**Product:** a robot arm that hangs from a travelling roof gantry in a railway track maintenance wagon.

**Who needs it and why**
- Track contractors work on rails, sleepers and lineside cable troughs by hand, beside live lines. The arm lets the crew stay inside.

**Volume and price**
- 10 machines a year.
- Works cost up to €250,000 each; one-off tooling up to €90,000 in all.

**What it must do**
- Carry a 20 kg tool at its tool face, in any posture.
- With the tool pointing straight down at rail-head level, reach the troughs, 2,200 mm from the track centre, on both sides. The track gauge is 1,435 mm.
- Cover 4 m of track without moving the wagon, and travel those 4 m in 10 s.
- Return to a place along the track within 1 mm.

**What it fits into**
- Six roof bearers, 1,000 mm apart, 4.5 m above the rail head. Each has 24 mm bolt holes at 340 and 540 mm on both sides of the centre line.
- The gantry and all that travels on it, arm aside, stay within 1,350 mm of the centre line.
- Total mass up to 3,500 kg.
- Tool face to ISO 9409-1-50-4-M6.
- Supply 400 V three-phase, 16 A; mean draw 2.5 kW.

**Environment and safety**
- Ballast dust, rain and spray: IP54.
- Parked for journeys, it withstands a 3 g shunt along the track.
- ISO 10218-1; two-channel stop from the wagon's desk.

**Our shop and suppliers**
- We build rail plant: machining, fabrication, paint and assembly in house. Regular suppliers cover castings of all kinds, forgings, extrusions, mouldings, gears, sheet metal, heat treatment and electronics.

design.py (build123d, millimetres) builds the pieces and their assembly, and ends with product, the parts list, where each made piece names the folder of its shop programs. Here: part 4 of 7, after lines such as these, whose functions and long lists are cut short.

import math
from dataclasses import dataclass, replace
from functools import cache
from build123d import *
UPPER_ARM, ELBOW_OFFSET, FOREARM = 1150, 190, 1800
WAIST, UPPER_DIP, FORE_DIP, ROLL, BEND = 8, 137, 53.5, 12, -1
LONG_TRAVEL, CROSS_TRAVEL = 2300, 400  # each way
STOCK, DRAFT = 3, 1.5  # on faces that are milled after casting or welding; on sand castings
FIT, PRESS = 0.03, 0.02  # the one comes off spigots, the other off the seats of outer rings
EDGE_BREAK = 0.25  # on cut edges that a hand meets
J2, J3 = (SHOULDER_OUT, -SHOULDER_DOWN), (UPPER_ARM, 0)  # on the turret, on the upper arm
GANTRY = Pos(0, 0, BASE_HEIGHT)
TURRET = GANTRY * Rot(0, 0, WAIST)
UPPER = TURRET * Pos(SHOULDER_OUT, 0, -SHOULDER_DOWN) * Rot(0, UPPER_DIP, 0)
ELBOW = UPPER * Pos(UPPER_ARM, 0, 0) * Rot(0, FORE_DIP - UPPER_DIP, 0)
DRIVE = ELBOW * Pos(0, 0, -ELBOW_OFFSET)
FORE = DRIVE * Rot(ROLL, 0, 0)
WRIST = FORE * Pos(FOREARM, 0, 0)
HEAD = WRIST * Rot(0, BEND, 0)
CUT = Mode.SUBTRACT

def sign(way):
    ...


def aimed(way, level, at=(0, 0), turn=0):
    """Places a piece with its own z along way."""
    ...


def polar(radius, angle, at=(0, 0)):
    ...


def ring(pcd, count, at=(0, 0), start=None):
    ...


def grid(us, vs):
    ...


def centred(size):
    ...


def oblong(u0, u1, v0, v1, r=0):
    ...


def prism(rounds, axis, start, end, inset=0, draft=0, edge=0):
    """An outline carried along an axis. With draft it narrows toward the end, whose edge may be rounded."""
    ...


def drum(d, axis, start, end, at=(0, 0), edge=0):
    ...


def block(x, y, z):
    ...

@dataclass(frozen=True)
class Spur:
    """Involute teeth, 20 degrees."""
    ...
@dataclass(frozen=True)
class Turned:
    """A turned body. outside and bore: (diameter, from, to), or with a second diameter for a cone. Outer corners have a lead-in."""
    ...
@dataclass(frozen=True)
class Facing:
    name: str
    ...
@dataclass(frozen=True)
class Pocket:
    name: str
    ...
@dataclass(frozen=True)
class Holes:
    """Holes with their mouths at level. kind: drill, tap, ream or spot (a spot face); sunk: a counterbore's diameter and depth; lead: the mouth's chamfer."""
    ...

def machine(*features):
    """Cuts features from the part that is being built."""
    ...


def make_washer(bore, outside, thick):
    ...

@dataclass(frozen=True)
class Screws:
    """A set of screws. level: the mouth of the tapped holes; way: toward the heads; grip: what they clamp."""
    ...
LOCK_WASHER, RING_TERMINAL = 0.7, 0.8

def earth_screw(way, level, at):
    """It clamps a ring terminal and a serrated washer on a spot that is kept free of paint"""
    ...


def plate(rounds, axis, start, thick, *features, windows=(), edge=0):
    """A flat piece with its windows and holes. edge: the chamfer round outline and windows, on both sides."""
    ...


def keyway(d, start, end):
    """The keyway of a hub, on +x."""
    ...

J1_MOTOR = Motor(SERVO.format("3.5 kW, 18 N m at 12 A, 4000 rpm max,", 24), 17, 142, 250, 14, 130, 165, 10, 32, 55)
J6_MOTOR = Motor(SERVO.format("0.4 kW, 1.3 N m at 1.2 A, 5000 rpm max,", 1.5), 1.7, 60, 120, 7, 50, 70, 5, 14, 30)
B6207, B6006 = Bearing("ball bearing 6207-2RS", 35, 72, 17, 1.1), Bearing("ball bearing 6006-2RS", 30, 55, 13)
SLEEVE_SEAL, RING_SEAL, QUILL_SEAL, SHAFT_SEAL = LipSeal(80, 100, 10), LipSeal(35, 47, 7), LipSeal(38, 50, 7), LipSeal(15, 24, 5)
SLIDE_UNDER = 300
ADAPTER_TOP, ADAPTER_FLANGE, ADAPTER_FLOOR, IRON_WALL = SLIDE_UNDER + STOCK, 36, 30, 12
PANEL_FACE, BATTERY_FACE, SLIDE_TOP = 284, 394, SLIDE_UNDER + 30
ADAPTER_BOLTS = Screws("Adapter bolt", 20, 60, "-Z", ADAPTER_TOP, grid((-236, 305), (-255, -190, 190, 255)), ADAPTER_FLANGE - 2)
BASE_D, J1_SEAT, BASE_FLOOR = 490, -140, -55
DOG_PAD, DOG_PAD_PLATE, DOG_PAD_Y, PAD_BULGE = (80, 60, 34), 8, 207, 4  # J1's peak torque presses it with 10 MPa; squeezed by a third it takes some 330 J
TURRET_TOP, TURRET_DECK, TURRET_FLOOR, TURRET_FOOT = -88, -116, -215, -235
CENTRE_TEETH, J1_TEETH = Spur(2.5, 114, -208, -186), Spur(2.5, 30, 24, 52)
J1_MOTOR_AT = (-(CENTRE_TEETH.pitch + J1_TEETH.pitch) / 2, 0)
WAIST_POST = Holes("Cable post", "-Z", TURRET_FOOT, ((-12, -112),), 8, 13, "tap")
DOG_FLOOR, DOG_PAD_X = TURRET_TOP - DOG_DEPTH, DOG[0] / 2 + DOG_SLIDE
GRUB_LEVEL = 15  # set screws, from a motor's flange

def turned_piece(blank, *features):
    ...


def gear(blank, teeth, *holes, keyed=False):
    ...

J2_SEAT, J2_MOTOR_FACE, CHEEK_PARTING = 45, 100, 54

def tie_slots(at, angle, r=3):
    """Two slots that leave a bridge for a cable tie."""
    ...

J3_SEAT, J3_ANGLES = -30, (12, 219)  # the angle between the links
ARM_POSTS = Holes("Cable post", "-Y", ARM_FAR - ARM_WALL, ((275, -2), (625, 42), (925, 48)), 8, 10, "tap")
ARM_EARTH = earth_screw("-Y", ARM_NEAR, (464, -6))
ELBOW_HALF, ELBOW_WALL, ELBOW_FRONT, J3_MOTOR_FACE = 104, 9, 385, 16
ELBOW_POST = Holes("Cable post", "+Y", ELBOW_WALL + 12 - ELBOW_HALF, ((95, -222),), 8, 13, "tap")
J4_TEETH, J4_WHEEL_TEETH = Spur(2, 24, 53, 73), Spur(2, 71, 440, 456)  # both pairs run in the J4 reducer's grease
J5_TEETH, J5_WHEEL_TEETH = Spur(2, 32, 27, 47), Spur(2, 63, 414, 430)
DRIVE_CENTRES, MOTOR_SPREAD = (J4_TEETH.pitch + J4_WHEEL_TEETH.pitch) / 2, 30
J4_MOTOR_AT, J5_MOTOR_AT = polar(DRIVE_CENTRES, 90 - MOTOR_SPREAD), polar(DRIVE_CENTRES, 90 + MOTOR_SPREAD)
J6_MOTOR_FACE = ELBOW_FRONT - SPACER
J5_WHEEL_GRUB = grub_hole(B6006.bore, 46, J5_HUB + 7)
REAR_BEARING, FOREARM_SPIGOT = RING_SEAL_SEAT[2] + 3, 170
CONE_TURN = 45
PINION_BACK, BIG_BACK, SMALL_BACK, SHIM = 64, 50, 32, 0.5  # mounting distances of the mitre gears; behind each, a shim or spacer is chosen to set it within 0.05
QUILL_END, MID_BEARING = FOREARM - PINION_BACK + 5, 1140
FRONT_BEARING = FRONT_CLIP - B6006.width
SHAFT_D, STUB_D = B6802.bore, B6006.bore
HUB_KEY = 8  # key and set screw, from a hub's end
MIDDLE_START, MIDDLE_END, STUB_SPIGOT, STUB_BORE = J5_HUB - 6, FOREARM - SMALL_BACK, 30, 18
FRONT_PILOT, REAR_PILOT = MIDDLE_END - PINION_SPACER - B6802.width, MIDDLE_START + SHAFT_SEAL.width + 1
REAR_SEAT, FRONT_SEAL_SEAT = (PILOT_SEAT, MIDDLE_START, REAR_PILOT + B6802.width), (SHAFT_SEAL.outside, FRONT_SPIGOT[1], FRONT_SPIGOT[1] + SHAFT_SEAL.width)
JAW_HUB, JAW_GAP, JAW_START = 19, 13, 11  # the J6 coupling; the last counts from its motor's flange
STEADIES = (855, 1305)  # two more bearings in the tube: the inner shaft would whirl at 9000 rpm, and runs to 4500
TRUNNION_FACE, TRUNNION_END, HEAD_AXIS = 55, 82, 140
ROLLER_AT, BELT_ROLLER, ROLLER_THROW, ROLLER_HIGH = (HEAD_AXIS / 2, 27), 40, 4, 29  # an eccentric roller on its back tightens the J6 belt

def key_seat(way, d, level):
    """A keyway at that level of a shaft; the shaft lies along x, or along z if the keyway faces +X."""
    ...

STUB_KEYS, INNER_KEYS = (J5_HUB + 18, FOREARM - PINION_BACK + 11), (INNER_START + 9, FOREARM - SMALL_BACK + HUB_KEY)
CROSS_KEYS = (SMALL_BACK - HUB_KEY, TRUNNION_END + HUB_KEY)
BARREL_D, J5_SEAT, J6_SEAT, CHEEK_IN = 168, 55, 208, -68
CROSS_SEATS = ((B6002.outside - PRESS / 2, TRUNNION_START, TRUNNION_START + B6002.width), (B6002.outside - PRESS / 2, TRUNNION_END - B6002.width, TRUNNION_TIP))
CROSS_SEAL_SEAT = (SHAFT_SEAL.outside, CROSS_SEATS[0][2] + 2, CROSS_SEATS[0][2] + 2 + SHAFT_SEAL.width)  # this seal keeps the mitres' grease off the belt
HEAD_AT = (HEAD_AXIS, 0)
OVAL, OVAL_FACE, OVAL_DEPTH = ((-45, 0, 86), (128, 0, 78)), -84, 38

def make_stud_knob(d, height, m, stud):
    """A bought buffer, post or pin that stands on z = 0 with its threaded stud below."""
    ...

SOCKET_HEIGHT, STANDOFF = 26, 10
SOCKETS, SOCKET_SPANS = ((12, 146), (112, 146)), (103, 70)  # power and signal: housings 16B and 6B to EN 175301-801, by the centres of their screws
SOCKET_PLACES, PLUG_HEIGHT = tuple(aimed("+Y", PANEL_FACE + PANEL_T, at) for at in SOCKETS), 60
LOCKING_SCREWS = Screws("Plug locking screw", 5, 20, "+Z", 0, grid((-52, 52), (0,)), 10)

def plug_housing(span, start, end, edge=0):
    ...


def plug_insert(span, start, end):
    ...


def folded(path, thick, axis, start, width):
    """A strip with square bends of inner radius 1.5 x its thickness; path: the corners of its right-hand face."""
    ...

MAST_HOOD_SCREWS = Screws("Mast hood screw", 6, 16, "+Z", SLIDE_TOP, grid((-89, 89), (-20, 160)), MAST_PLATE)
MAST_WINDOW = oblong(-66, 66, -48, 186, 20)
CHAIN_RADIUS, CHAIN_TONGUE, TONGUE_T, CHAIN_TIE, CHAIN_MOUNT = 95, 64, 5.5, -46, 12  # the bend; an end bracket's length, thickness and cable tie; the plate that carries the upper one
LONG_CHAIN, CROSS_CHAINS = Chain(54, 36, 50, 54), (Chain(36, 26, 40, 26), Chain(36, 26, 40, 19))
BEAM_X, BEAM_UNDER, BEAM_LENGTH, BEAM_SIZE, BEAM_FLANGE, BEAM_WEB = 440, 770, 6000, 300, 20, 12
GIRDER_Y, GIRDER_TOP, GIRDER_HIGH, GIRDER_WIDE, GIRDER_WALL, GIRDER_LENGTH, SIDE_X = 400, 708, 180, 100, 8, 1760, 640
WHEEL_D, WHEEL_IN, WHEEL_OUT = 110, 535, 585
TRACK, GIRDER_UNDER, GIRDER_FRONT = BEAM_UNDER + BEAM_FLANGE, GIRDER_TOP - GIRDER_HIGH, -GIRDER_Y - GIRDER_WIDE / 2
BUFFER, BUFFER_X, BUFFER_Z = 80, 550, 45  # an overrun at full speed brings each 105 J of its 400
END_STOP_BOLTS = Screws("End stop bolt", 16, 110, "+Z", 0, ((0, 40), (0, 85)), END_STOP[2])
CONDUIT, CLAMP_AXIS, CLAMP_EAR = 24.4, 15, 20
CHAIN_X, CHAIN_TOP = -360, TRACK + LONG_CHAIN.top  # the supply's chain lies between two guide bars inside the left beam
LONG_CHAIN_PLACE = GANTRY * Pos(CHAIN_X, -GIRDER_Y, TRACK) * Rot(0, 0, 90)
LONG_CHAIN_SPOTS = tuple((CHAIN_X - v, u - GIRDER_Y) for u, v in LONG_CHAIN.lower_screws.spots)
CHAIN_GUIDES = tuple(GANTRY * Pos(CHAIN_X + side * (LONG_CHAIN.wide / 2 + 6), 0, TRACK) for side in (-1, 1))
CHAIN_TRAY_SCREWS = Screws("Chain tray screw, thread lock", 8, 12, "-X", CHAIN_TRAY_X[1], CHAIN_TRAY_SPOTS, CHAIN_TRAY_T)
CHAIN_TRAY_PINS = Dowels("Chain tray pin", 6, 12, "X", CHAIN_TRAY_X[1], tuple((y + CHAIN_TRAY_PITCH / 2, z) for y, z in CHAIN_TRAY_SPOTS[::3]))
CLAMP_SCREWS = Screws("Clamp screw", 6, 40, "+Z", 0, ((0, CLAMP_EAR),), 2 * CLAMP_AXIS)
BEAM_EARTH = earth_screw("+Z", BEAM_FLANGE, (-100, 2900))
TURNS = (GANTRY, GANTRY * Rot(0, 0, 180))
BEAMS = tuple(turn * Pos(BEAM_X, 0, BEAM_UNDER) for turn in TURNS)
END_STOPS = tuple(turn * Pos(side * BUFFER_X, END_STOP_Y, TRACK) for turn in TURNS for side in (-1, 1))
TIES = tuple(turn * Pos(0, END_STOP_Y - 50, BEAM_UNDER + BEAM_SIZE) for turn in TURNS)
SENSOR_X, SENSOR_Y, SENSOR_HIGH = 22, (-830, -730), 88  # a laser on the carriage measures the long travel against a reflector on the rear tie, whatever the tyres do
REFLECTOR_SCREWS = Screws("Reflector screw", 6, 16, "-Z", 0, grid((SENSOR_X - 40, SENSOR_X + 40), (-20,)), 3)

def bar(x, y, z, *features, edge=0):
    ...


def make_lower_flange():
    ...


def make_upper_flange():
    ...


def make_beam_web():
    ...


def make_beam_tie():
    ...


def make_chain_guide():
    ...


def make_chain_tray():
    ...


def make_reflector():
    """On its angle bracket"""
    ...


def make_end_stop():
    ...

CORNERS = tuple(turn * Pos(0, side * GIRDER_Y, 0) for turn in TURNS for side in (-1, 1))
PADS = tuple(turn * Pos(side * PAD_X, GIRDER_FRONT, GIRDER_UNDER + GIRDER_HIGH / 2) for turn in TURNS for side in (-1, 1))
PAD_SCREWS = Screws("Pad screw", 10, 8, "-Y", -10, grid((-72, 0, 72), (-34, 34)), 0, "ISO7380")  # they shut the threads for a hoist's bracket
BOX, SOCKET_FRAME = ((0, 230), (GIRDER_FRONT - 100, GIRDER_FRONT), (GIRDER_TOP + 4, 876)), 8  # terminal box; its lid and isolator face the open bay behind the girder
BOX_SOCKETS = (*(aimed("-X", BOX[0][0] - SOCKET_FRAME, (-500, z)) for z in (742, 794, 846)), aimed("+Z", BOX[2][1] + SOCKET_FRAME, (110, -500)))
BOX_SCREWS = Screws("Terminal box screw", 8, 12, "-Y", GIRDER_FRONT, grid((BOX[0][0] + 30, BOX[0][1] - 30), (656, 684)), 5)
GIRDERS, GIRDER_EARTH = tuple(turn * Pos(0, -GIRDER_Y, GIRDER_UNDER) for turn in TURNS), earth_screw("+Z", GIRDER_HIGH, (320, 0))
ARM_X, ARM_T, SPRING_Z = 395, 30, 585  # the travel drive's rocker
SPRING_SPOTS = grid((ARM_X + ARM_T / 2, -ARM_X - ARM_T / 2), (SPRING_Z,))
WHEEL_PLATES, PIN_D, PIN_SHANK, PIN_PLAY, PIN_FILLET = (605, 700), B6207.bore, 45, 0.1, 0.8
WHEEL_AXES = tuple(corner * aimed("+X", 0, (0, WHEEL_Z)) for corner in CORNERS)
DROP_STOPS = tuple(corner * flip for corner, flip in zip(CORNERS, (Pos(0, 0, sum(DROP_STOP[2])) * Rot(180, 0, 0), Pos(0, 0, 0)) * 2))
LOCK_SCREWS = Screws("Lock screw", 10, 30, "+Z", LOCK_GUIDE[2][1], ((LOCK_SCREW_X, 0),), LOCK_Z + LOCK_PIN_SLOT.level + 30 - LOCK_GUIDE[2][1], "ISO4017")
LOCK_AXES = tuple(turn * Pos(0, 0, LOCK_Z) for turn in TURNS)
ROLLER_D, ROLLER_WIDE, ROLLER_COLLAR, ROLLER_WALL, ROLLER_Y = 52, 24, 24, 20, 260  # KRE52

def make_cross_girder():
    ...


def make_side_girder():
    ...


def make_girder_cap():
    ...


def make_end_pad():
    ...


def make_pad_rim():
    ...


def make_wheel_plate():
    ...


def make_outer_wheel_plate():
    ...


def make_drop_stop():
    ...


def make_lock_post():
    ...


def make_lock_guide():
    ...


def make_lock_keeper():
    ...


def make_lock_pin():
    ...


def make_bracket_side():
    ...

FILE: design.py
def make_roller_ring():
    return turned_piece(Turned("Z", ((ROLLER_D, 2, ROLLER_WIDE + 2),), ((36.4, 2, 4.05), (28.06, 4.05, ROLLER_WIDE - 1.05), (36.4, ROLLER_WIDE - 1.05, ROLLER_WIDE + 2))))


# ---------------------------------------------------------------- long travel drive
# Axle and gearmotor ride on a rocker. Two die springs, each set by a jack screw, press each tyre up with 5 kN: 2500 N of pull needs a friction of 0.27, and 1 mm of wear costs 4%.
TYRE_D, TYRE_IN, AXLE_END, AXLE_D = 222, 475, 570, 50
TYRE_SQUEEZE = 1  # what the tread gives under the springs
AXLE = (-640, BEAM_UNDER + TYRE_SQUEEZE - TYRE_D / 2)
BEAM_BACK, BEAM_T, HOOD_T = -728, 12, 5
PIVOT, PIVOT_D, PIVOT_LENGTH, LUG_T, LUG_GAP = (-425, 737), 20, 60, 12, 35
ROCKER_BUSH = Turned("Z", ((23.04, -13, 0), (30, 0, 2)), ((PIVOT_D + 0.06, -13, 2),), 0.3)
PIVOTS = tuple(GANTRY * aimed(way, x, PIVOT) for way, (x, _) in zip(("+X", "-X"), SPRING_SPOTS))
LUG_BORE = Holes("Pivot", "+X", LUG_T, (PIVOT,), PIVOT_D, LUG_T, "ream", True)
SPRING_FOOT, SPRING_D, SPRING_FITTED, SEAT_T, JACK_PAD = -600, 50, 82, 8, 20
SPRING_ENDS = (SPRING_FOOT + SEAT_T, SPRING_FOOT + SEAT_T + SPRING_FITTED)
SPRING_SEAT = Turned("Z", ((SPRING_D, -SEAT_T, 0), (24, 0, 10)))
SEAT_HOLE = Holes("Screw", "-Z", -SEAT_T, ((0, 0),), 9, SEAT_T + 10, through=True, sunk=(17, SEAT_T))
SEAT_SCREWS = Screws("Spring seat screw", 8, 30, "+Y", SPRING_FOOT, SPRING_SPOTS, SEAT_T + 10)
JACK_SCREWS = Screws("Jack screw", 16, 180, "+Y", GIRDER_FRONT, SPRING_SPOTS, SPRING_ENDS[1] + 180 - GIRDER_FRONT, "ISO4017")
JACK_THREAD = Holes("Jack screw", "+Z", JACK_PAD, ((0, 0),), JACK_SCREWS.m, JACK_PAD, "tap", True)
DRIVE_ARM = ((BEAM_BACK, 590), (-680, 558), (SPRING_FOOT, 558), (SPRING_FOOT + 12, 610, -12), (-470, 644), (-454, 703, -10), (*PIVOT, 24), (-660, 760), (BEAM_BACK, 730))
DRIVE_ARMS = (GANTRY, GANTRY * Pos(-2 * ARM_X - ARM_T, 0, 0))
AXLE_ENDS = (GANTRY, GANTRY * Pos(0, 0, 2 * AXLE[1]) * Rot(0, 180, 0))
DRIVE_BEAM_HALF = ((318, 547), (360, 590), (372, 590), (372, 540), (ARM_X + ARM_T, 540), (ARM_X + ARM_T, 736), (295, 732), (236, 680))
DRIVE_BEAM = DRIVE_BEAM_HALF + tuple((-x, z) for x, z in DRIVE_BEAM_HALF[::-1])
BEAM_BOLTS = Screws("Drive beam bolt", 16, 40, "-Y", BEAM_BACK, ((ARM_X + ARM_T / 2, AXLE[1] - 46), (ARM_X + ARM_T / 2, AXLE[1] + 46)), BEAM_T, "ISO4017")
BUFFER_HOLES = Holes("Buffer", "-Y", BEAM_BACK - BEAM_T, ((-398, 570), (398, 570)), 12, BEAM_T, "tap", True)
BEAM_HOLES = replace(BEAM_BOLTS.passing(), spots=tuple((side * x, z) for side in (-1, 1) for x, z in BEAM_BOLTS.spots))
UNIT_CENTRES, UNIT_FLANGE, UNIT_TURN = 157, 15, 90  # two-bolt flange bearing units, ISO 3228
FLANGE_BEARINGS = tuple(end * aimed("-X", ARM_X, AXLE, -UNIT_TURN) for end in AXLE_ENDS)
FLANGE_BEARING_SCREWS = Screws("Flange bearing screw", 16, 40, "-X", ARM_X, ring(UNIT_CENTRES, 2, AXLE, UNIT_TURN), UNIT_FLANGE)
HOOD_SCREWS = Screws("Hood screw", 5, 35, "-X", ARM_X + ARM_T, grid((-712,), (AXLE[1] - 20, AXLE[1] + 20)) + grid((-680,), (AXLE[1] - 64, AXLE[1] + 64)), ARM_T)
HOOD_PATH, HOOD_HIGH = ((ARM_X + ARM_T, -606), (ARM_X + ARM_T, -762), (600, -762), (600, -660)), 156
HOOD_SLOT = ((*AXLE, 32), (AXLE[0] + 140, AXLE[1], 32))
DRIVE_ARM_CUTS = (Holes("Pivot", "-X", ARM_X, (PIVOT,), 23, ARM_T, "ream", True),
                  FLANGE_BEARING_SCREWS.tapped(ARM_T), HOOD_SCREWS.passing(), BEAM_BOLTS.tapped(), replace(SEAT_SCREWS, spots=SPRING_SPOTS[:1]).tapped())
GEARBOX_X, TRAVEL_MOTOR_Z = (-262, -120), 782
TORQUE_AT, TORQUE_T, TORQUE_BUSH, TORQUE_SLEEVE, TORQUE_WASHER = (-686, 735), 20, 36, 24, 3
TORQUE_SCREWS = Screws("Torque arm screw", 16, 50, "-X", GEARBOX_X[0], (TORQUE_AT,), TORQUE_SLEEVE + TORQUE_WASHER, "ISO4017")
HOLLOW_X, AXLE_COLLAR, COLLAR_ROOM = (GEARBOX_X[0] - 2, GEARBOX_X[1] + 4), (78, 19), 94  # a clamp collar at each end of the hollow shaft holds the gearmotor along the axle
AXLE_COLLARS = tuple(GANTRY * aimed(way, x, AXLE) for way, x in zip(("-X", "+X"), HOLLOW_X))
AXLE_COLLAR_SCREWS = Screws("Axle collar screw", 8, 25, "+X", -1, ((32, AXLE_COLLAR[1] / 2),), 11)
TORQUE_ARM = ((BEAM_BACK, 600), (-704, 600), (*AXLE, -COLLAR_ROOM / 2), (*TORQUE_AT, 31), (BEAM_BACK, 702))


def make_drive_arm():
    return plate(DRIVE_ARM, "X", ARM_X, ARM_T, *DRIVE_ARM_CUTS, windows=(((*AXLE, AXLE_D / 2 + 5),),), edge=EDGE_BREAK)


def make_rocker_lug():
    return plate(((GIRDER_FRONT + 12, GIRDER_TOP), (GIRDER_FRONT + 64, GIRDER_TOP), (*PIVOT, 22)), "X", 0, LUG_T, LUG_BORE)


def make_rocker_pin():
    """A shoulder screw, ISO 7379, with the middle of its shoulder on z = 0."""
    end = PIVOT_LENGTH / 2
    with BuildPart() as pin:
        add(Turned("Z", ((16, -end - 27, -end), (PIVOT_D - FIT, -end, end), (30, end, end + 14)), lead=0.4).body())
        add(prism(ring(11.5, 6), "Z", end + 6, end + 14), mode=CUT)
    return pin.part


def make_jack_pad():
    return bar(centred(50), centred(50), (0, JACK_PAD), JACK_THREAD)


def make_spring_seat():
    return turned_piece(SPRING_SEAT, SEAT_HOLE)


def make_torque_arm():
    return plate(TORQUE_ARM, "X", GEARBOX_X[0] - 2 - TORQUE_T, TORQUE_T, windows=(((*TORQUE_AT, TORQUE_BUSH / 2),),))


def make_front_buffer():
    with BuildPart() as buffer:
        add(make_stud_knob(56, 80, 12, 12))
        add([drum(22, "Z", 77, 80), prism(ring(11.5, 6), "Z", 68, 80)], mode=CUT)
    return buffer.part


def make_drive_beam():
    return plate(DRIVE_BEAM, "Y", BEAM_BACK - BEAM_T, BEAM_T, BEAM_HOLES, BUFFER_HOLES, edge=EDGE_BREAK)


def make_upper_rib():
    return bar(centred(440), (BEAM_BACK - BEAM_T - 20, BEAM_BACK - BEAM_T), (670, 680), edge=EDGE_BREAK)


def make_lower_rib():
    return bar(centred(740), (BEAM_BACK - BEAM_T - 20, BEAM_BACK - BEAM_T), (600, 610), edge=EDGE_BREAK)


def make_wheel_hood():
    with BuildPart() as wheel_hood:
        add(folded(HOOD_PATH, HOOD_T, "Z", AXLE[1] - HOOD_HIGH / 2, HOOD_HIGH))
        add(prism(HOOD_SLOT, "X", ARM_X, TYRE_IN), mode=CUT)
        machine(HOOD_SCREWS.tapped(HOOD_T))
    return wheel_hood.part


AXLE_KEYS = (530, -530, -190)
AXLE_SHAPE, AXLE_KEYWAYS = Turned("X", ((AXLE_D, -AXLE_END, AXLE_END),)), tuple(key_seat("+Y", AXLE_D, x) for x in AXLE_KEYS)
AXLE_SCREWS = tuple(Screws("Axle screw", 12, 30, way, sign(way) * AXLE_END, ((0, 0),), 6) for way in ("+X", "-X"))
HUB_NECK, HUB_START = 76, ARM_X + ARM_T + HOOD_T + 5
HUB_SCREWS = Screws("Hub screw", 8, 12, "-X", -HUB_NECK / 2, ((0, 452),), 12 - (HUB_NECK - AXLE_D) / 2, "ISO4026")
HUB_HOLE = HUB_SCREWS.tapped(14)


def make_drive_axle():
    return turned_piece(AXLE_SHAPE, *AXLE_KEYWAYS, *(screws.tapped() for screws in AXLE_SCREWS))


def make_axle_collar():
    with BuildPart() as collar:
        add(Turned("Z", ((AXLE_COLLAR[0], 0, AXLE_COLLAR[1]),), ((AXLE_D, 0, AXLE_COLLAR[1]),)).body())
        add(block(centred(2), (0, AXLE_COLLAR[0]), (0, AXLE_COLLAR[1])), mode=CUT)
        machine(AXLE_COLLAR_SCREWS.passing(22), AXLE_COLLAR_SCREWS.tapped(26))
    return collar.part


def make_wheel_hub():
    with BuildPart() as hub:
        add(Turned("Z", ((HUB_NECK, HUB_START, TYRE_IN), (TYRE_D - 40, TYRE_IN, AXLE_END)), ((AXLE_D, HUB_START, AXLE_END),)).body())
        add([keyway(AXLE_D, ARM_X, AXLE_END), Turned("Z", ((160, 500, AXLE_END),), ((84, 500, AXLE_END),), 0).body()], mode=CUT)
        machine(HUB_HOLE)
    return hub.part


def make_tyre():
    return turned_piece(Turned("Z", ((TYRE_D, TYRE_IN, AXLE_END),), ((TYRE_D - 40, TYRE_IN, AXLE_END),), 3))


def bearing_insert(gap):
    """Its two set screws, which lock it to the axle, are left off"""
    return Turned("Z", ((63 + gap, 6 - 7 * bool(gap), 18 - gap), (88 + gap, 18 - gap, 38 + gap), (63 + gap, 38 + gap, 60)), ((AXLE_D, 6 - 7 * bool(gap), 60),), 0).body()


def make_flange_bearing():
    with BuildPart() as unit:
        add([prism(((-UNIT_CENTRES / 2, 0, 16), (0, -1, 57), (UNIT_CENTRES / 2, 0, 16), (0, 1, 57)), "Z", 0, UNIT_FLANGE), drum(110, "Z", 0, 43, edge=5)])
        add([bearing_insert(0.06), drum(AXLE_D + 5, "Z", 0, 50)], mode=CUT)
        machine(Holes("Bolt", "+Z", UNIT_FLANGE, ring(UNIT_CENTRES, 2, start=0), 18, UNIT_FLANGE, through=True))
    return unit.part


def finned_motor(d, start, end, at, terminal):
    """A brake motor along x, from its flange to its fan cowl, with its terminal box toward -y and three glands toward +x."""
    way, (y, z) = math.copysign(1, end - start), at
    cowl = start + 0.6 * (end - start)
    fins = [polar(r, angle + turn, at) for angle in range(0, 360, 15) for r, turn in ((d / 2 - 14, -3), (d / 2 - 2, -1.5), (d / 2 - 2, 1.5), (d / 2 - 14, 3))]
    x0, x1, z0, z1 = terminal
    with BuildPart() as motor:
        add([drum(d - 30, "X", start, cowl, at), drum(d + 4, "X", start + way * 8, start + way * 24, at, 3), prism(fins, "X", start + way * 30, cowl), drum(d + 4, "X", cowl, end, at, 16)])
        add([prism(oblong(x0 + 3, x1 - 3, z0 + 3, z1 - 3, 8), "Y", y - 20, y - d / 2 - 16), prism(oblong(*terminal, 10), "Y", y - d / 2 - 16, y - d / 2 - 44, edge=5)])
        add([prism(ring(24, 6, spot[1:]), "X", x1 - 6, spot[0]) for spot in glands(d, at, terminal)])
        add([drum(9, "Y", y - d / 2 - 40, y - d / 2 - 47, spot, 2) for spot in grid((x0 + 13, x1 - 13), (z0 + 13, z1 - 13))])
        add([Pos(0, y, z) * Rot(angle, 0, 0) * drum(9, "Z", d / 2, d / 2 + 5, (cowl + way * 12, 0), 2) for angle in range(45, 360, 90)])  # the cowl's screws
        add([prism(oblong(y - 38, y + 38, z + step - 3, z + step + 3), "X", end, end - way * 4) for step in range(-30, 31, 12)], mode=CUT)
    return motor.part


def glands(d, at, terminal):
    return [(terminal[1] + 20, at[0] - d / 2 - 22, (terminal[2] + terminal[3]) / 2 + step) for step in (-32, 0, 32)]


TRAVEL_MOTOR = (160, (AXLE[0], TRAVEL_MOTOR_Z), (-30, 72, 750, 874))


def make_travel_gearmotor():
    left, right = GEARBOX_X
    with BuildPart() as gearmotor:
        add([prism(oblong(AXLE[0] - 76, AXLE[0] + 76, 585, 862, 20), "X", left, right - 30), prism(oblong(AXLE[0] - 80, AXLE[0] + 80, 581, 866, 26), "X", right - 30, right, edge=8)])
        add([finned_motor(TRAVEL_MOTOR[0], right, 220, *TRAVEL_MOTOR[1:]), drum(36, "Y", AXLE[0], AXLE[0] - 84, (left + 24, 832), 3)])
        add(prism(oblong(-62, 66, AXLE[0] - 62, AXLE[0] - 10, 5), "Z", TRAVEL_MOTOR_Z - 40, TRAVEL_MOTOR_Z - 80, edge=3))  # the pad for its rating plate
        add([prism(oblong(left, right - 30, z - 4, z + 4, 3), "Y", AXLE[0] - 70, AXLE[0] - 80, edge=2) for z in (745, 790)])  # ribs
        add([aimed("+X", 0, AXLE) * hollow_shaft(0.06), drum(AXLE_D + 5, "X", left, right, AXLE), prism(ring(14, 6, (left + 24, 832)), "Y", AXLE[0] - 76, AXLE[0] - 85)], mode=CUT)
        add(drum(COLLAR_ROOM, "X", right, right + 30, AXLE), mode=CUT)
        machine(TORQUE_SCREWS.tapped())
    return gearmotor.part


def hollow_shaft(gap=0):
    left, right = GEARBOX_X
    steps = ((70 + gap, HOLLOW_X[0], left + 20 - gap), (110 + gap, left + 20 - gap, right - 40 + gap), (70 + gap, right - 40 + gap, HOLLOW_X[1]))
    return Turned("Z", steps, ((AXLE_D, *HOLLOW_X),), 0).body()


def make_hollow_shaft():
    with BuildPart() as shaft:
        add(hollow_shaft())
        add(keyway(AXLE_D, -AXLE_END, 0), mode=CUT)
    return shaft.part


CHAIN_POST = ((-150, GIRDER_TOP), (-46, GIRDER_TOP), (-46, CHAIN_TOP), (-315, CHAIN_TOP), (-315, 985), (-210, 930), (-170, 870, -20))
SENSOR_TIE, SUPPLY_TIE = (SENSOR_X - 8, -640), (-296, -582)
POST_HEAD = ((CHAIN_X - 32, -458, 8), (-328, -476, -10), (-310, -602, 8), (-282, -602, 8), (-259, -515, -15), (-120, -530, -30),
             (SENSOR_X - 24, SENSOR_Y[0] + 3, 8), (SENSOR_X + 24, SENSOR_Y[0] + 3, 8), (SENSOR_X + 24, -600, 8), (-40, -388, 8), (CHAIN_X - 32, -388, 8))
SENSOR_SCREWS = Screws("Sensor screw", 5, 20, "+Z", CHAIN_TOP, grid((SENSOR_X,), (SENSOR_Y[0] + 20, SENSOR_Y[1] - 20)), CHAIN_MOUNT)
POST_HEAD_HOLES = (SENSOR_SCREWS.passing(), replace(LONG_CHAIN.upper_screws, level=CHAIN_TOP, spots=LONG_CHAIN_SPOTS).passing())
SENSOR_LEAD = (SENSOR_X - 12, SENSOR_Y[0] + 18, CHAIN_TOP - SENSOR_HIGH - 12)


def make_chain_post():
    return plate(CHAIN_POST, "Y", -GIRDER_Y - 10, 20, edge=EDGE_BREAK)


def make_post_head():
    return plate(POST_HEAD, "Z", CHAIN_TOP, CHAIN_MOUNT, *POST_HEAD_HOLES, windows=tie_slots(SENSOR_TIE, 90, 5) + tie_slots(SUPPLY_TIE, 0, 5), edge=EDGE_BREAK)


def make_distance_sensor():
    with BuildPart() as sensor:
        add(prism(oblong(SENSOR_X - 25, SENSOR_X + 25, *SENSOR_Y, 6), "Z", CHAIN_TOP, CHAIN_TOP - SENSOR_HIGH, edge=4))
        add([drum(34, "Y", SENSOR_Y[1] - 1, SENSOR_Y[1] + 6, (SENSOR_X, CHAIN_TOP - SENSOR_HIGH / 2), 2), prism(ring(15, 6, SENSOR_LEAD[:2]), "Z", SENSOR_LEAD[2], SENSOR_LEAD[2] + 13)])
        machine(SENSOR_SCREWS.tapped())
    return sensor.part


def make_cable_clamp():
    return plate(oblong(-CLAMP_AXIS, CLAMP_EAR + 8, 0, 2 * CLAMP_AXIS, 2), "X", -12, 24, CLAMP_SCREWS.passing(), windows=(((0, CLAMP_AXIS, CONDUIT / 2),),))

def socket_frames(sockets, span=SOCKET_SPANS[1]):
    return [place * plug_housing(span + 20, -SOCKET_FRAME, 0) for place in sockets]


def make_terminal_box():
    (x0, x1), (front, back), (z0, z1) = BOX
    with BuildPart() as box:
        add([prism(oblong(x0, x1, z0, z1, 8), "Y", back, front, edge=4), block((x0 + 12, x1 - 12), (back - BOX_SCREWS.grip, back), (642, z0 + 1)), *socket_frames(BOX_SOCKETS)])
        x, z = (x0 + x1) / 2, (z0 + z1) / 2
        add([prism(oblong(x0 + 4, x1 - 4, z0 + 4, z1 - 4, 8), "Y", back, back + 12, edge=3), prism(oblong(x - 33, x + 33, z - 33, z + 33, 5), "Y", back + 12, back + 18),
             prism(oblong(x - 7, x + 7, z - 28, z + 28, 5), "Y", back + 18, back + 42, edge=3)])  # lid and isolator
        machine(BOX_SCREWS.passing())
    return box.part


# ---------------------------------------------------------------- cross slide
RAIL_TOP, RAIL_LENGTH, BLOCK_X, BLOCK_LENGTH = GIRDER_UNDER - 15, 1640, 314, 112  # size 35 rails
BLOCK_UNDER, RISER_LENGTH = RAIL_TOP - 48, 100
# The front rail and all four blocks are clamped to shoulders that are milled with their seats. The rear rail has none: the slide lines it up, and it is tightened from below
RAIL_WIDE, BLOCK_WIDE, DATUM_HIGH = 34, 100, 5
RAIL_SCREWS = Screws("Rail screw", 8, 30, "-Z", RAIL_TOP, grid(range(-800, 801, 80), (-GIRDER_Y,)), 17)
RACK_LENGTH, RACK_Y, RACK_LINE = 1720, (-500, -460), RAIL_TOP - 24
CROSS_TEETH = Spur(6, 17, 0, 42, 0.3, 3.2)
PINION_AT = (-234, RACK_LINE - CROSS_TEETH.pitch / 2)
RACK_PITCH = math.pi * CROSS_TEETH.module
RACK_GAPS = tuple(PINION_AT[0] + k * RACK_PITCH for k in range(-32, 58))
RACK_SCREWS = Screws("Rack screw", 8, 25, "+Z", RAIL_TOP, tuple((PINION_AT[0] + (k + 0.5) * RACK_PITCH, -486) for k in (-21, -16, -6, 0, 27, 31, 39, 45)), 15)
CROSS_BUFFER, CROSS_BUFFER_DROP, CROSS_STOP = 60, 86, (46, 70, 116)  # the buffers meet the risers while 50 mm of rail are left
CROSS_STOP_X = BLOCK_X + RISER_LENGTH / 2 + CROSS_TRAVEL + CROSS_BUFFER
CROSS_STOP_SCREWS = Screws("Cross stop screw", 12, 130, "-Z", 0, grid((14,), (-20, 20)), CROSS_STOP[2])
CROSS_STOPS = tuple(corner * Pos(CROSS_STOP_X, 0, RAIL_TOP) for corner in CORNERS)
CROSS_STOP_CUTS = (CROSS_STOP_SCREWS.passing(), Holes("Buffer", "-X", 0, ((0, -CROSS_BUFFER_DROP),), 10, 18, "tap"))
RAIL_PAD, REAR_RAIL_PAD = ((centred(GIRDER_LENGTH - 20), (front, -360), (RAIL_TOP - stock, GIRDER_UNDER)) for front, stock in ((RACK_Y[0], DATUM_HIGH), (-440, STOCK)))
RISER, RAIL_DATUM = (centred(RISER_LENGTH), (-55, 65), (SLIDE_TOP, BLOCK_UNDER + DATUM_HIGH)), RAIL_WIDE / 2 - GIRDER_Y
RAIL_FACES = (Facing("Rail face", "-Z", RAIL_TOP, (*RAIL_PAD[0], RACK_Y[0], RAIL_DATUM - 14), DATUM_HIGH),  # all milled after welding
              Pocket("Rail shoulder", "-Z", RAIL_TOP, (*centred(GIRDER_LENGTH + 10), RAIL_DATUM - 24, RAIL_DATUM), 11, DATUM_HIGH),
              *(Pocket("Cross stop seat", "-Z", RAIL_TOP, (*sorted((side * RAIL_LENGTH / 2, side * (GIRDER_LENGTH / 2 + 5))), RAIL_DATUM - 15, -345), 11, DATUM_HIGH) for side in (-1, 1)))
REAR_RAIL_FACE = Facing("Rail face", "-Z", RAIL_TOP, REAR_RAIL_PAD[0] + REAR_RAIL_PAD[1])
RISER_FACE = Pocket("Block face and shoulder", "+Z", BLOCK_UNDER, (*centred(RISER_LENGTH + 40), RISER[1][0] - 12, BLOCK_WIDE / 2), 11, DATUM_HIGH)
RAIL_PAD_CUTS = (RAIL_SCREWS.tapped(15),
                 replace(CROSS_STOP_SCREWS, level=RAIL_TOP, spots=tuple((side * (CROSS_STOP_X + x), y - GIRDER_Y) for side in (-1, 1) for x, y in CROSS_STOP_SCREWS.spots)).tapped(15))
BLOCKS = tuple(GANTRY * Pos(x, y, 0) for x, y in grid((-BLOCK_X, BLOCK_X), (-GIRDER_Y, GIRDER_Y)))
BLOCK_SCREWS = Screws("Block screw", 8, 30, "+Z", BLOCK_UNDER, grid((-31, 31), (-41, 41)), 13)
SLIDE_FRONT, SLIDE_LEFT, SLIDE_RIGHT, TRAY_LEFT, TRAY_BACK, MOUNT_FACE = -620, -640, 810, -152, -460, -525
SLIDE_PLAN = ((SLIDE_LEFT + 10, SLIDE_FRONT + 10, 10), (SLIDE_RIGHT, SLIDE_FRONT), (SLIDE_RIGHT - 10, -440, 10), (450, -400, -30), (400, 780, 20), (-380, 780, 20),
              (-430, -430, -30), (SLIDE_LEFT + 10, -470, 10))
CONTROL = ((-330, 350), (530, 780), (SLIDE_TOP, 700))
LANES, LOOP_X, LOOP_Y, LOOP_TOP = (130, -125, -215), 20, (-526, -570), SLIDE_TOP + CROSS_CHAINS[0].top  # the conduits on the slide, and the ends of its two energy chains
CROSS_CHAIN_PLACES = tuple(GANTRY * Pos(LOOP_X, y, SLIDE_TOP) for y in LOOP_Y)
CROSS_CHAIN_SPOTS = tuple((LOOP_X + u, y + v) for y in LOOP_Y for u, v in CROSS_CHAINS[0].lower_screws.spots)
ARM_OUTLETS = grid((145, 35), (655,))
CONTROL_SOCKETS = (*(aimed("-Y", CONTROL[1][0] - SOCKET_FRAME, (x, 358)) for x in LANES), *(aimed("-Z", SLIDE_TOP - SOCKET_FRAME, at) for at in ARM_OUTLETS))
CONTROL_THREADS = replace(LOCKING_SCREWS, way="-Z", level=SLIDE_TOP - SOCKET_FRAME, spots=tuple((ARM_OUTLETS[0][0] + x, ARM_OUTLETS[0][1]) for x, _ in LOCKING_SCREWS.spots)).tapped()
SLIDE_CLAMPS = ((-428, -485, 90), *((x, y, 90) for y in (-170, 330) for x in LANES))  # x, y, turn
SLIDE_CLAMP_SCREWS = replace(CLAMP_SCREWS, level=SLIDE_TOP, spots=tuple(polar(CLAMP_EAR, turn + 90, (x, y)) for x, y, turn in SLIDE_CLAMPS))
CLAMPS = tuple(GANTRY * Pos(x, y, SLIDE_TOP) * Rot(0, 0, turn) for x, y, turn in SLIDE_CLAMPS)
CONTROL_SCREWS = Screws("Control unit screw", 10, 20, "+Z", SLIDE_TOP, grid((CONTROL[0][0] - 18, CONTROL[0][1] + 18), (560, 750)), 4)
BAG_AT, BAG = (-400, -545), ((SLIDE_UNDER - 3, 96, 60), (240, 92, 64), (160, 85, 58), (116, 74, 48), (94, 40, 24))  # height, half width, half depth
BAG_SCREWS = Screws("Bag screw", 8, 16, "-Z", SLIDE_UNDER, ((BAG_AT[0] - 112, BAG_AT[1]), (BAG_AT[0] + 112, BAG_AT[1])), 3)
BACK_PANEL_SCREWS = Screws("Back panel screw", 6, 10, "+Z", SLIDE_TOP, grid((20, 380, 740), (TRAY_BACK - 18,)), 2)
BACK_PANEL_PATH, BACK_PANEL_X = ((TRAY_BACK - 28, SLIDE_TOP), (TRAY_BACK, SLIDE_TOP), (TRAY_BACK, 478)), (-140, 785)
BACK_PANEL_WINDOW = oblong(-132, -30, 340, 410, 12)
SLIDE_EARTH = earth_screw("+Z", SLIDE_TOP, (395, 500))
HOSE_D, HOSE_POSTS = 63.3, Holes("Hose holder", "-Z", SLIDE_UNDER, ((245, 611), (64, 555)), 10, 18, "tap")
HOSE_HOLDERS = tuple(GANTRY * aimed("-Z", SLIDE_UNDER, at, turn) for at, turn in zip(HOSE_POSTS.spots, (180, 90)))
HOSE_EYES = ((220, 27), (220, 45))  # drop and slope
ADAPTER_SEAT = Pocket("Adapter seat", "-Z", ADAPTER_TOP, (-290, 405, -300, 300), 22, STOCK)  # milled after welding, parallel to the blocks' seats
ADAPTER_THREADS = ADAPTER_BOLTS.tapped(SLIDE_TOP - ADAPTER_TOP)
SLIDE_PLATE_CUTS = (BAG_SCREWS.tapped(), CONTROL_SCREWS.tapped(), BACK_PANEL_SCREWS.tapped(), SLIDE_CLAMP_SCREWS.tapped(), SLIDE_EARTH.tapped(), HOSE_POSTS,
                    MAST_HOOD_SCREWS.tapped(), replace(CROSS_CHAINS[0].lower_screws, level=SLIDE_TOP, spots=CROSS_CHAIN_SPOTS).tapped())
GEARMOTOR_SCREWS = Screws("Cross gearmotor screw", 10, 35, "+Y", MOUNT_FACE, ((-385, 365), (-385, 460), (-250, 365), (-186, 365)), 20)
PINION = GANTRY * aimed("+Y", RACK_Y[0] - 1, PINION_AT, -90)
CROSS_PINION = Turned("Z", ((CROSS_TEETH.tip, 0, CROSS_TEETH.end),), ((32, 0, CROSS_TEETH.end),))
PINION_SCREWS = Screws("Pinion screw", 12, 30, "+Z", CROSS_TEETH.end - 0.5, ((0, 0),), 4.5)
CROSS_MOTOR = (134, (-612, 440), (-601, -512, 393, 508))


def make_rail_pad():
    return bar(*RAIL_PAD, *RAIL_FACES, *RAIL_PAD_CUTS, RACK_SCREWS.passing())


def make_rear_rail_pad():
    return bar(*REAR_RAIL_PAD, REAR_RAIL_FACE, *RAIL_PAD_CUTS)


def rail_section(gap=0):
    side = RAIL_WIDE / 2 + gap
    half = ((side, -29 - gap), (side, -20 + gap), (side - 5, -15 + gap), (side - 5, -11), (side, -6), (side, 0))
    return [(y, RAIL_TOP + z) for y, z in half + tuple((-y, z) for y, z in half[::-1])]


def make_guide_rail():
    with BuildPart() as rail:
        add(Pos(0, -GIRDER_Y, 0) * prism(rail_section(), "X", *centred(RAIL_LENGTH)))
        machine(RAIL_SCREWS.passing(12))
    return rail.part


def make_guide_block():
    with BuildPart() as guide:
        add([block(centred(BLOCK_LENGTH), (-33, 33), (BLOCK_UNDER + 1, RAIL_TOP - 12)), block(centred(82), centred(BLOCK_WIDE), (BLOCK_UNDER, BLOCK_UNDER + 13))])
        add(prism(rail_section(0.03), "X", *centred(BLOCK_LENGTH)), mode=CUT)
        machine(BLOCK_SCREWS.passing())
    return guide.part


def make_rack():
    m, slope = CROSS_TEETH.module, math.tan(math.radians(20))
    pitch, tip, root = RACK_PITCH, RACK_LINE - m, RACK_LINE + 1.25 * m
    flank = ((-pitch / 4 - m * slope, tip), (-pitch / 4 + 1.25 * m * slope, root))
    teeth = [(x + dx, z) for x in RACK_GAPS for dx, z in flank + tuple((-dx, z) for dx, z in flank[::-1])]
    left, right = centred(RACK_LENGTH)
    return plate([(left, RAIL_TOP), (left, tip), *teeth, (right, tip), (right, RAIL_TOP)], "Y", RACK_Y[0], RACK_Y[1] - RACK_Y[0], RACK_SCREWS.tapped())


def make_cross_pinion():
    return gear(CROSS_PINION, CROSS_TEETH, keyed=True)


def make_cross_stop():
    return bar((0, CROSS_STOP[0]), centred(CROSS_STOP[1]), (-CROSS_STOP[2], 0), *CROSS_STOP_CUTS)


def make_slide_plate():
    return plate(SLIDE_PLAN, "Z", SLIDE_UNDER, SLIDE_TOP - SLIDE_UNDER, ADAPTER_SEAT, ADAPTER_THREADS, *SLIDE_PLATE_CUTS, windows=(oblong(-280, 300, 626, 730, 30), MAST_WINDOW), edge=EDGE_BREAK)


def make_riser():
    return bar(*RISER, RISER_FACE, BLOCK_SCREWS.tapped())


def make_motor_mount():
    return plate(oblong(-410, TRAY_LEFT - 12, SLIDE_TOP, 508), "Y", MOUNT_FACE, 20, GEARMOTOR_SCREWS.passing(), windows=(((*PINION_AT, CROSS_TEETH.tip / 2 + 2),),))


def make_left_end():
    return plate(oblong(SLIDE_FRONT, MOUNT_FACE + 20, SLIDE_TOP, 508), "X", TRAY_LEFT - 12, 12)


def make_tray_tab():
    """A pointed tab at the tray's left front corner, below the energy chains' upper runs."""
    return plate(((TRAY_LEFT, 468), (TRAY_LEFT + 75, 477, 9), (TRAY_LEFT, 486)), "Y", SLIDE_FRONT, 10)


def make_right_end():
    return plate(oblong(SLIDE_FRONT + 20, TRAY_BACK, SLIDE_TOP, 478), "X", SLIDE_RIGHT - 12, 12)


def make_end_gusset():
    return plate(((630, SLIDE_TOP), (SLIDE_RIGHT - 2, SLIDE_TOP), (SLIDE_RIGHT - 2, 478), (762, 478), (692, 436, -70), (630, 356)), "Y", SLIDE_FRONT + 10, 10)


def make_guard_bar():
    return bar((TRAY_LEFT, 770), (SLIDE_FRONT, SLIDE_FRONT + 10), (SLIDE_TOP, SLIDE_TOP + 30), edge=EDGE_BREAK)


def make_short_guard_bar():
    return bar((SLIDE_LEFT + 10, -450), (SLIDE_FRONT, SLIDE_FRONT + 10), (SLIDE_TOP, SLIDE_TOP + 30))


def make_back_panel():
    with BuildPart() as panel:
        add(folded(BACK_PANEL_PATH, 2, "X", BACK_PANEL_X[0], BACK_PANEL_X[1] - BACK_PANEL_X[0]))
        add(prism(BACK_PANEL_WINDOW, "Y", TRAY_BACK - 3, TRAY_BACK + 1), mode=CUT)
        machine(BACK_PANEL_SCREWS.passing())
    return panel.part


def make_tray_post():
    return bar((60, 90), (-500, -490), (SLIDE_TOP, 478))


TIE_BAR, TIE_BAR_PLACE = 4, GANTRY * Pos(-86, 0, 607) * Rot(0, -12, 0)  # on the girder: it holds the outer cross chain's cables off the drive


def make_tie_bar():
    return plate(oblong(-600, GIRDER_FRONT, *centred(34)), "X", 0, TIE_BAR, windows=tie_slots((LOOP_Y[1], 0), 90))


LOOP_ANCHOR_HOLES = replace(CROSS_CHAINS[0].upper_screws, level=LOOP_TOP, spots=CROSS_CHAIN_SPOTS).passing()


def make_loop_anchor():
    return bar((LOOP_X - 34, LOOP_X + 6), (-600, GIRDER_FRONT), (LOOP_TOP, LOOP_TOP + CHAIN_MOUNT), LOOP_ANCHOR_HOLES)


def output_shaft(gap=0):
    """The cross gearmotor's; z counts from the pinion's back."""
    steps = ((40 + gap, -150, -130 - gap), (110 + gap, -130 - gap, -90 + gap), (40 + gap, -90 + gap, 0), (32, 0, CROSS_TEETH.end - 0.5))
    return Turned("Z", steps, lead=0).body()


def make_cross_output():
    with BuildPart() as shaft:
        add([output_shaft(), block((0, 19), (-5, 5), (3, 38))])
        machine(PINION_SCREWS.tapped())
    return shaft.part


def make_cross_gearmotor():
    left, right, front = -420, -168, -700
    with BuildPart() as gearmotor:
        add(prism(((left + 42, 347, 12), (right - 12, 347, 12), (right - 12, 498, 12), (left + 12, 498, 12), (left + 12, 390, 12)), "Y", MOUNT_FACE, front, edge=6))
        add(prism(oblong(left + 42, right - 14, 352, 496, 14), "Y", front, front + 4), mode=CUT)
        add([finned_motor(CROSS_MOTOR[0], left, -715, *CROSS_MOTOR[1:]), drum(104, "Y", front + 5, front - 4, PINION_AT, 3), drum(56, "Y", front + 5, front - 2, (-335, 410), 2)])
        add([prism(ring(20, 6, spot), "Y", front + 5, front - 5) for spot in ((-362, 368), (-196, 368), (-362, 480), (-300, 480), (-290, 368))])
        add([aimed("+Y", RACK_Y[0] - 1, PINION_AT) * output_shaft(0.06), drum(80, "Y", front - 5, front, PINION_AT)], mode=CUT)
        machine(GEARMOTOR_SCREWS.tapped())
    return gearmotor.part


def make_control_unit():
    (x0, x1), (y0, y1), (z0, z1) = CONTROL
    with BuildPart() as unit:
        add([prism(oblong(x0, x1, y0, y1, 8), "Z", z0, z1, edge=4), block((x0 - 34, x1 + 34), (y0 + 10, y1 - 10), (z0, z0 + 4))])
        add([prism(oblong(x0 + 20, x1 - 20, z0 + 20, z1 - 20, 10), "Y", y1, y1 + 14, edge=4), *socket_frames(CONTROL_SOCKETS), *socket_frames(CONTROL_SOCKETS[3:4], SOCKET_SPANS[0])])
        add(CONTROL_SOCKETS[3] * plug_insert(SOCKET_SPANS[0], -6, 0), mode=CUT)
        machine(CONTROL_SCREWS.passing(), CONTROL_THREADS)
    return unit.part


def hose_eye(drop, slope):
    return Pos(0, 44, drop) * Rot(0, slope, 0)


def make_hose_holder(drop, slope):
    """A hinged conduit clamp that swivels at the side of a post."""
    with BuildPart() as holder:
        add([make_stud_knob(20, drop + 16, 10, 15), hose_eye(drop, slope) * drum(HOSE_D + 12, "X", -12, 12)])
        add(hose_eye(drop, slope) * drum(HOSE_D, "X", -12, 12), mode=CUT)
    return holder.part


def make_chain_bag():
    x, y = BAG_AT
    with BuildPart() as bag:
        pleats = [polar(1 - 0.09 * (k % 2), 18 * k) for k in range(20)]
        loft([Face(Wire([Edge.make_spline([Vector(x + wide * u, y + deep * v, z) for u, v in pleats], periodic=True, parameters=list(range(21)))])) for z, wide, deep in BAG])
        add(prism(oblong(x - 124, x + 124, y - 66, y + 66, 20), "Z", SLIDE_UNDER - 3, SLIDE_UNDER))
        machine(BAG_SCREWS.passing())
    return bag.part


# ---------------------------------------------------------------- where the drive units stand
J1_UNIT, J1_MOUNT = TURRET * aimed("+Z", J1_SEAT), TURRET * aimed("+Z", TURRET_FOOT, J1_MOTOR_AT, -90)
J1_SHAFT = TURRET * aimed("+Z", TURRET_FOOT, J1_MOTOR_AT, 180 / J1_TEETH.teeth)
DOG_PADS = tuple(TURRET * Pos(0, DOG_PAD_Y, DOG_FLOOR) * Rot(0, 0, turn) * Pos(DOG_PAD_X, 0, 0) for turn in (180, 0))
J2_UNIT, J2_MOUNT = TURRET * aimed("-Y", J2_SEAT, J2, 180), TURRET * aimed("-Y", J2_MOTOR_FACE, J2, 180)
J3_UNIT, J3_MOUNT = ELBOW * aimed("-Y", J3_SEAT, turn=-90), ELBOW * aimed("-Y", J3_MOTOR_FACE, turn=-90)
J4_MOUNT, J5_MOUNT, J6_MOUNT = DRIVE * aimed("+X", ELBOW_FRONT, J4_MOTOR_AT), DRIVE * aimed("+X", ELBOW_FRONT, J5_MOTOR_AT), DRIVE * aimed("+X", J6_MOTOR_FACE)
J4_WHEEL, J4_SHAFT = DRIVE * aimed("+X", 0, turn=90 - MOTOR_SPREAD), J4_MOUNT * Rot(0, 0, 90 - MOTOR_SPREAD + 180 / J4_TEETH.teeth)
J5_MESH = 90 + MOTOR_SPREAD  # where J5's pair meets
J5_SHAFT = J5_MOUNT * Rot(0, 0, J5_MESH + 180 / J5_TEETH.teeth + (J5_MESH - ROLL) * J5_WHEEL_TEETH.teeth / J5_TEETH.teeth)
J6_SHAFT, CONE_PLACE = FORE * aimed("+X", J6_MOTOR_FACE), FORE * Rot(CONE_TURN, 0, 0)
J5_UNIT, J6_UNIT = WRIST * aimed("+Y", J5_SEAT), HEAD * aimed("+X", J6_SEAT)
SHAFT_ENDS, J5_GEAR, J6_GEAR = WRIST * aimed("-X", 0), WRIST * aimed("+Y", 0), HEAD * aimed("+X", HEAD_AXIS)
CROSS_AXES = (WRIST * aimed("-Y", 0), HEAD * aimed("-Y", 0, HEAD_AT))
TENSIONER, FORE_AXIS = HEAD * aimed("-Y", OVAL_FACE, ROLLER_AT), FORE * aimed("+X", 0)
SHAFT_BEARING, SUPPORT_BEARINGS = FORE_AXIS * Pos(0, 0, FRONT_BEARING), tuple(FORE_AXIS * Pos(0, 0, x) for x in (MID_BEARING, REAR_BEARING))
INNER_BEARINGS, STEADY_BEARINGS = (tuple(FORE_AXIS * Pos(0, 0, x) for x in pair) for pair in ((FRONT_PILOT, REAR_PILOT), STEADIES))
CROSS_BEARINGS = tuple(axis * Pos(0, 0, z) for axis in CROSS_AXES for _, z, _ in CROSS_SEATS)
SHAFT_SEALS = (FORE * aimed("-X", MIDDLE_START + SHAFT_SEAL.width), FORE_AXIS * Pos(0, 0, FRONT_SEAL_SEAT[1]), *(axis * aimed("-Z", CROSS_SEAL_SEAT[2]) for axis in CROSS_AXES))
GEAR_SHIMS = (*(axis * Pos(0, 0, SMALL_BACK) for axis in (*CROSS_AXES, J6_GEAR)), J5_GEAR * Pos(0, 0, BIG_BACK))
WHEEL_BEARINGS = tuple(axis * Pos(0, 0, z) for axis in WHEEL_AXES for z in (WHEEL_IN, WHEEL_OUT - B6207.width))
AXLE_PLACE = GANTRY * Pos(0, *AXLE)
DRIVE_WHEELS = tuple(end * aimed("+X", 0, AXLE) for end in AXLE_ENDS)
LOOSE_KEYS = (*(FORE_AXIS * Pos(0, 0, x) for x in INNER_KEYS), *(axis * Pos(0, 0, z) for axis in CROSS_AXES for z in CROSS_KEYS))
# Keyed hubs with a set screw: the shaft's place there, and its diameter
HUBS = (*((FORE_AXIS * Pos(0, 0, x), STUB_D) for x in (J5_WHEEL_GRUB.spots[0][1], FOREARM - PINION_BACK + HUB_KEY)),
        (LOOSE_KEYS[0], SHAFT_D), (J6_SHAFT * Pos(0, 0, JAW_START + JAW_HUB - 9), J6_MOTOR.shaft), *((place, SHAFT_D) for place in LOOSE_KEYS[2:]),
        (J5_GEAR * Pos(0, 0, BIG_BACK - HUB_KEY), SHAFT_D), (J6_GEAR * Pos(0, 0, SMALL_BACK - HUB_KEY), SHAFT_D), (J1_SHAFT * Pos(0, 0, GRUB_LEVEL), J1_MOTOR.shaft))
EARTHS = ((BEAMS[1], BEAM_EARTH), (GIRDERS[0], GIRDER_EARTH), (GANTRY, SLIDE_EARTH), (UPPER, ARM_EARTH))
EARTH_SPOTS = tuple(frame * aimed(screw.way, screw.level, *screw.spots) for frame, screw in EARTHS)
POST_HEIGHT = 60
POWER_PLUGS = (GANTRY * CONTROL_SOCKETS[3], GANTRY * SOCKET_PLACES[0] * Pos(0, 0, SOCKET_HEIGHT))
POSTS = tuple(frame * aimed(holes.way, holes.level, at, turn) for frame, holes, turn in ((TURRET, WAIST_POST, 90), (UPPER, ARM_POSTS, 0), (ELBOW, ELBOW_POST, 180)) for at in holes.spots)


def make_clip(bore):
    """A cushioned harness clip on a spacer post."""
    with BuildPart() as clip:
        add([prism(ring(15, 6), "Z", 0, POST_HEIGHT), drum(8, "Z", 0, -8), drum(bore + 8, "X", -8, 8, (0, POST_HEIGHT))])
        add(drum(bore, "X", -8, 8, (0, POST_HEIGHT)), mode=CUT)
    return clip.part


def each(places, shape):
    return [place * shape for place in places]


if __name__ == "__main__":
    assembly = Compound(children=[
        *each(BEAMS, make_lower_flange()),  # Lower flange
        *each(BEAMS, make_beam_web()),  # Beam web
        *each([beam * Pos(0, 0, BEAM_SIZE - BEAM_FLANGE) for beam in BEAMS], make_upper_flange()),  # Upper flange
        *each(TIES, make_beam_tie()),  # Beam tie
        TIES[0] * make_reflector(),  # Reflector-1
        *REFLECTOR_SCREWS.on(TIES[0]),  # Reflector screw
        *each(CHAIN_GUIDES, make_chain_guide()),  # Chain guide
        BEAMS[1] * make_chain_tray(),  # Chain tray-1
        *CHAIN_TRAY_PINS.on(BEAMS[1], "-X"),  # Chain tray pin
        *CHAIN_TRAY_SCREWS.on(BEAMS[1]),  # Chain tray screw, thread lock
        *each(TURNS, make_lock_keeper()),  # Lock keeper
        LONG_CHAIN_PLACE * LONG_CHAIN.body(),  # Supply chain-1
        CROSS_CHAIN_PLACES[0] * CROSS_CHAINS[0].body(),  # Control chain-1
        CROSS_CHAIN_PLACES[1] * CROSS_CHAINS[1].body(),  # Travel chain-1
        LONG_CHAIN_PLACE * LONG_CHAIN.bracket(),  # Supply chain bracket-1
        *each(CROSS_CHAIN_PLACES, CROSS_CHAINS[0].bracket()),  # Cross chain bracket
        *[*LONG_CHAIN.lower_screws.on(LONG_CHAIN_PLACE), *CROSS_CHAINS[0].lower_screws.on(*CROSS_CHAIN_PLACES)],  # Chain screw
        *[*LONG_CHAIN.upper_screws.on(LONG_CHAIN_PLACE), *CROSS_CHAINS[0].upper_screws.on(*CROSS_CHAIN_PLACES)],  # Chain bracket screw
        *each(CLAMPS, make_cable_clamp()),  # Cable clamp
        *CLAMP_SCREWS.on(*CLAMPS),  # Clamp screw
        *each(EARTH_SPOTS, make_washer(6.4, 11, LOCK_WASHER)),  # Lock washer
        *[screw.on(frame)[0] for frame, screw in EARTHS],  # Earth screw
        *each(END_STOPS, make_end_stop()),  # End stop
        *END_STOP_BOLTS.on(*END_STOPS),  # End stop bolt
        *each([stop * aimed("-Y", 0, (0, BUFFER_Z)) for stop in END_STOPS], make_stud_knob(BUFFER, BUFFER, 12, 18)),  # Stop buffer
        *each([stop * aimed("-X", 0, (0, -CROSS_BUFFER_DROP)) for stop in CROSS_STOPS], make_stud_knob(CROSS_BUFFER, CROSS_BUFFER, 10, 15)),  # Cross buffer
        *each(GIRDERS, make_cross_girder()),  # Cross girder
        *each([turn * Pos(SIDE_X, 0, GIRDER_UNDER) * Rot(0, 0, 90) for turn in TURNS], make_side_girder()),  # Side girder
        *each(CORNERS, make_girder_cap()),  # Girder cap
        *each(PADS, make_end_pad()),  # End pad
        *each(PADS, make_pad_rim()),  # Pad rim
        *PAD_SCREWS.on(*PADS),  # Pad screw

        *each([corner * Pos(WHEEL_PLATES[0], 0, 0) for corner in CORNERS], make_wheel_plate()),  # Wheel plate
        *each([corner * Pos(WHEEL_PLATES[1], 0, 0) for corner in CORNERS], make_outer_wheel_plate()),  # Outer wheel plate
        *each([corner * Pos(0, y, 0) for corner in CORNERS for y in (-50, 40)], make_bracket_side()),  # Bracket side
        *each(DROP_STOPS, make_drop_stop()),  # Drop stop
        *each(TURNS, make_lock_post()),  # Lock post
        *each(TURNS, make_lock_guide()),  # Lock guide
        *each(LOCK_AXES, make_lock_pin()),  # Lock pin
        *LOCK_SCREWS.on(*TURNS),  # Lock screw
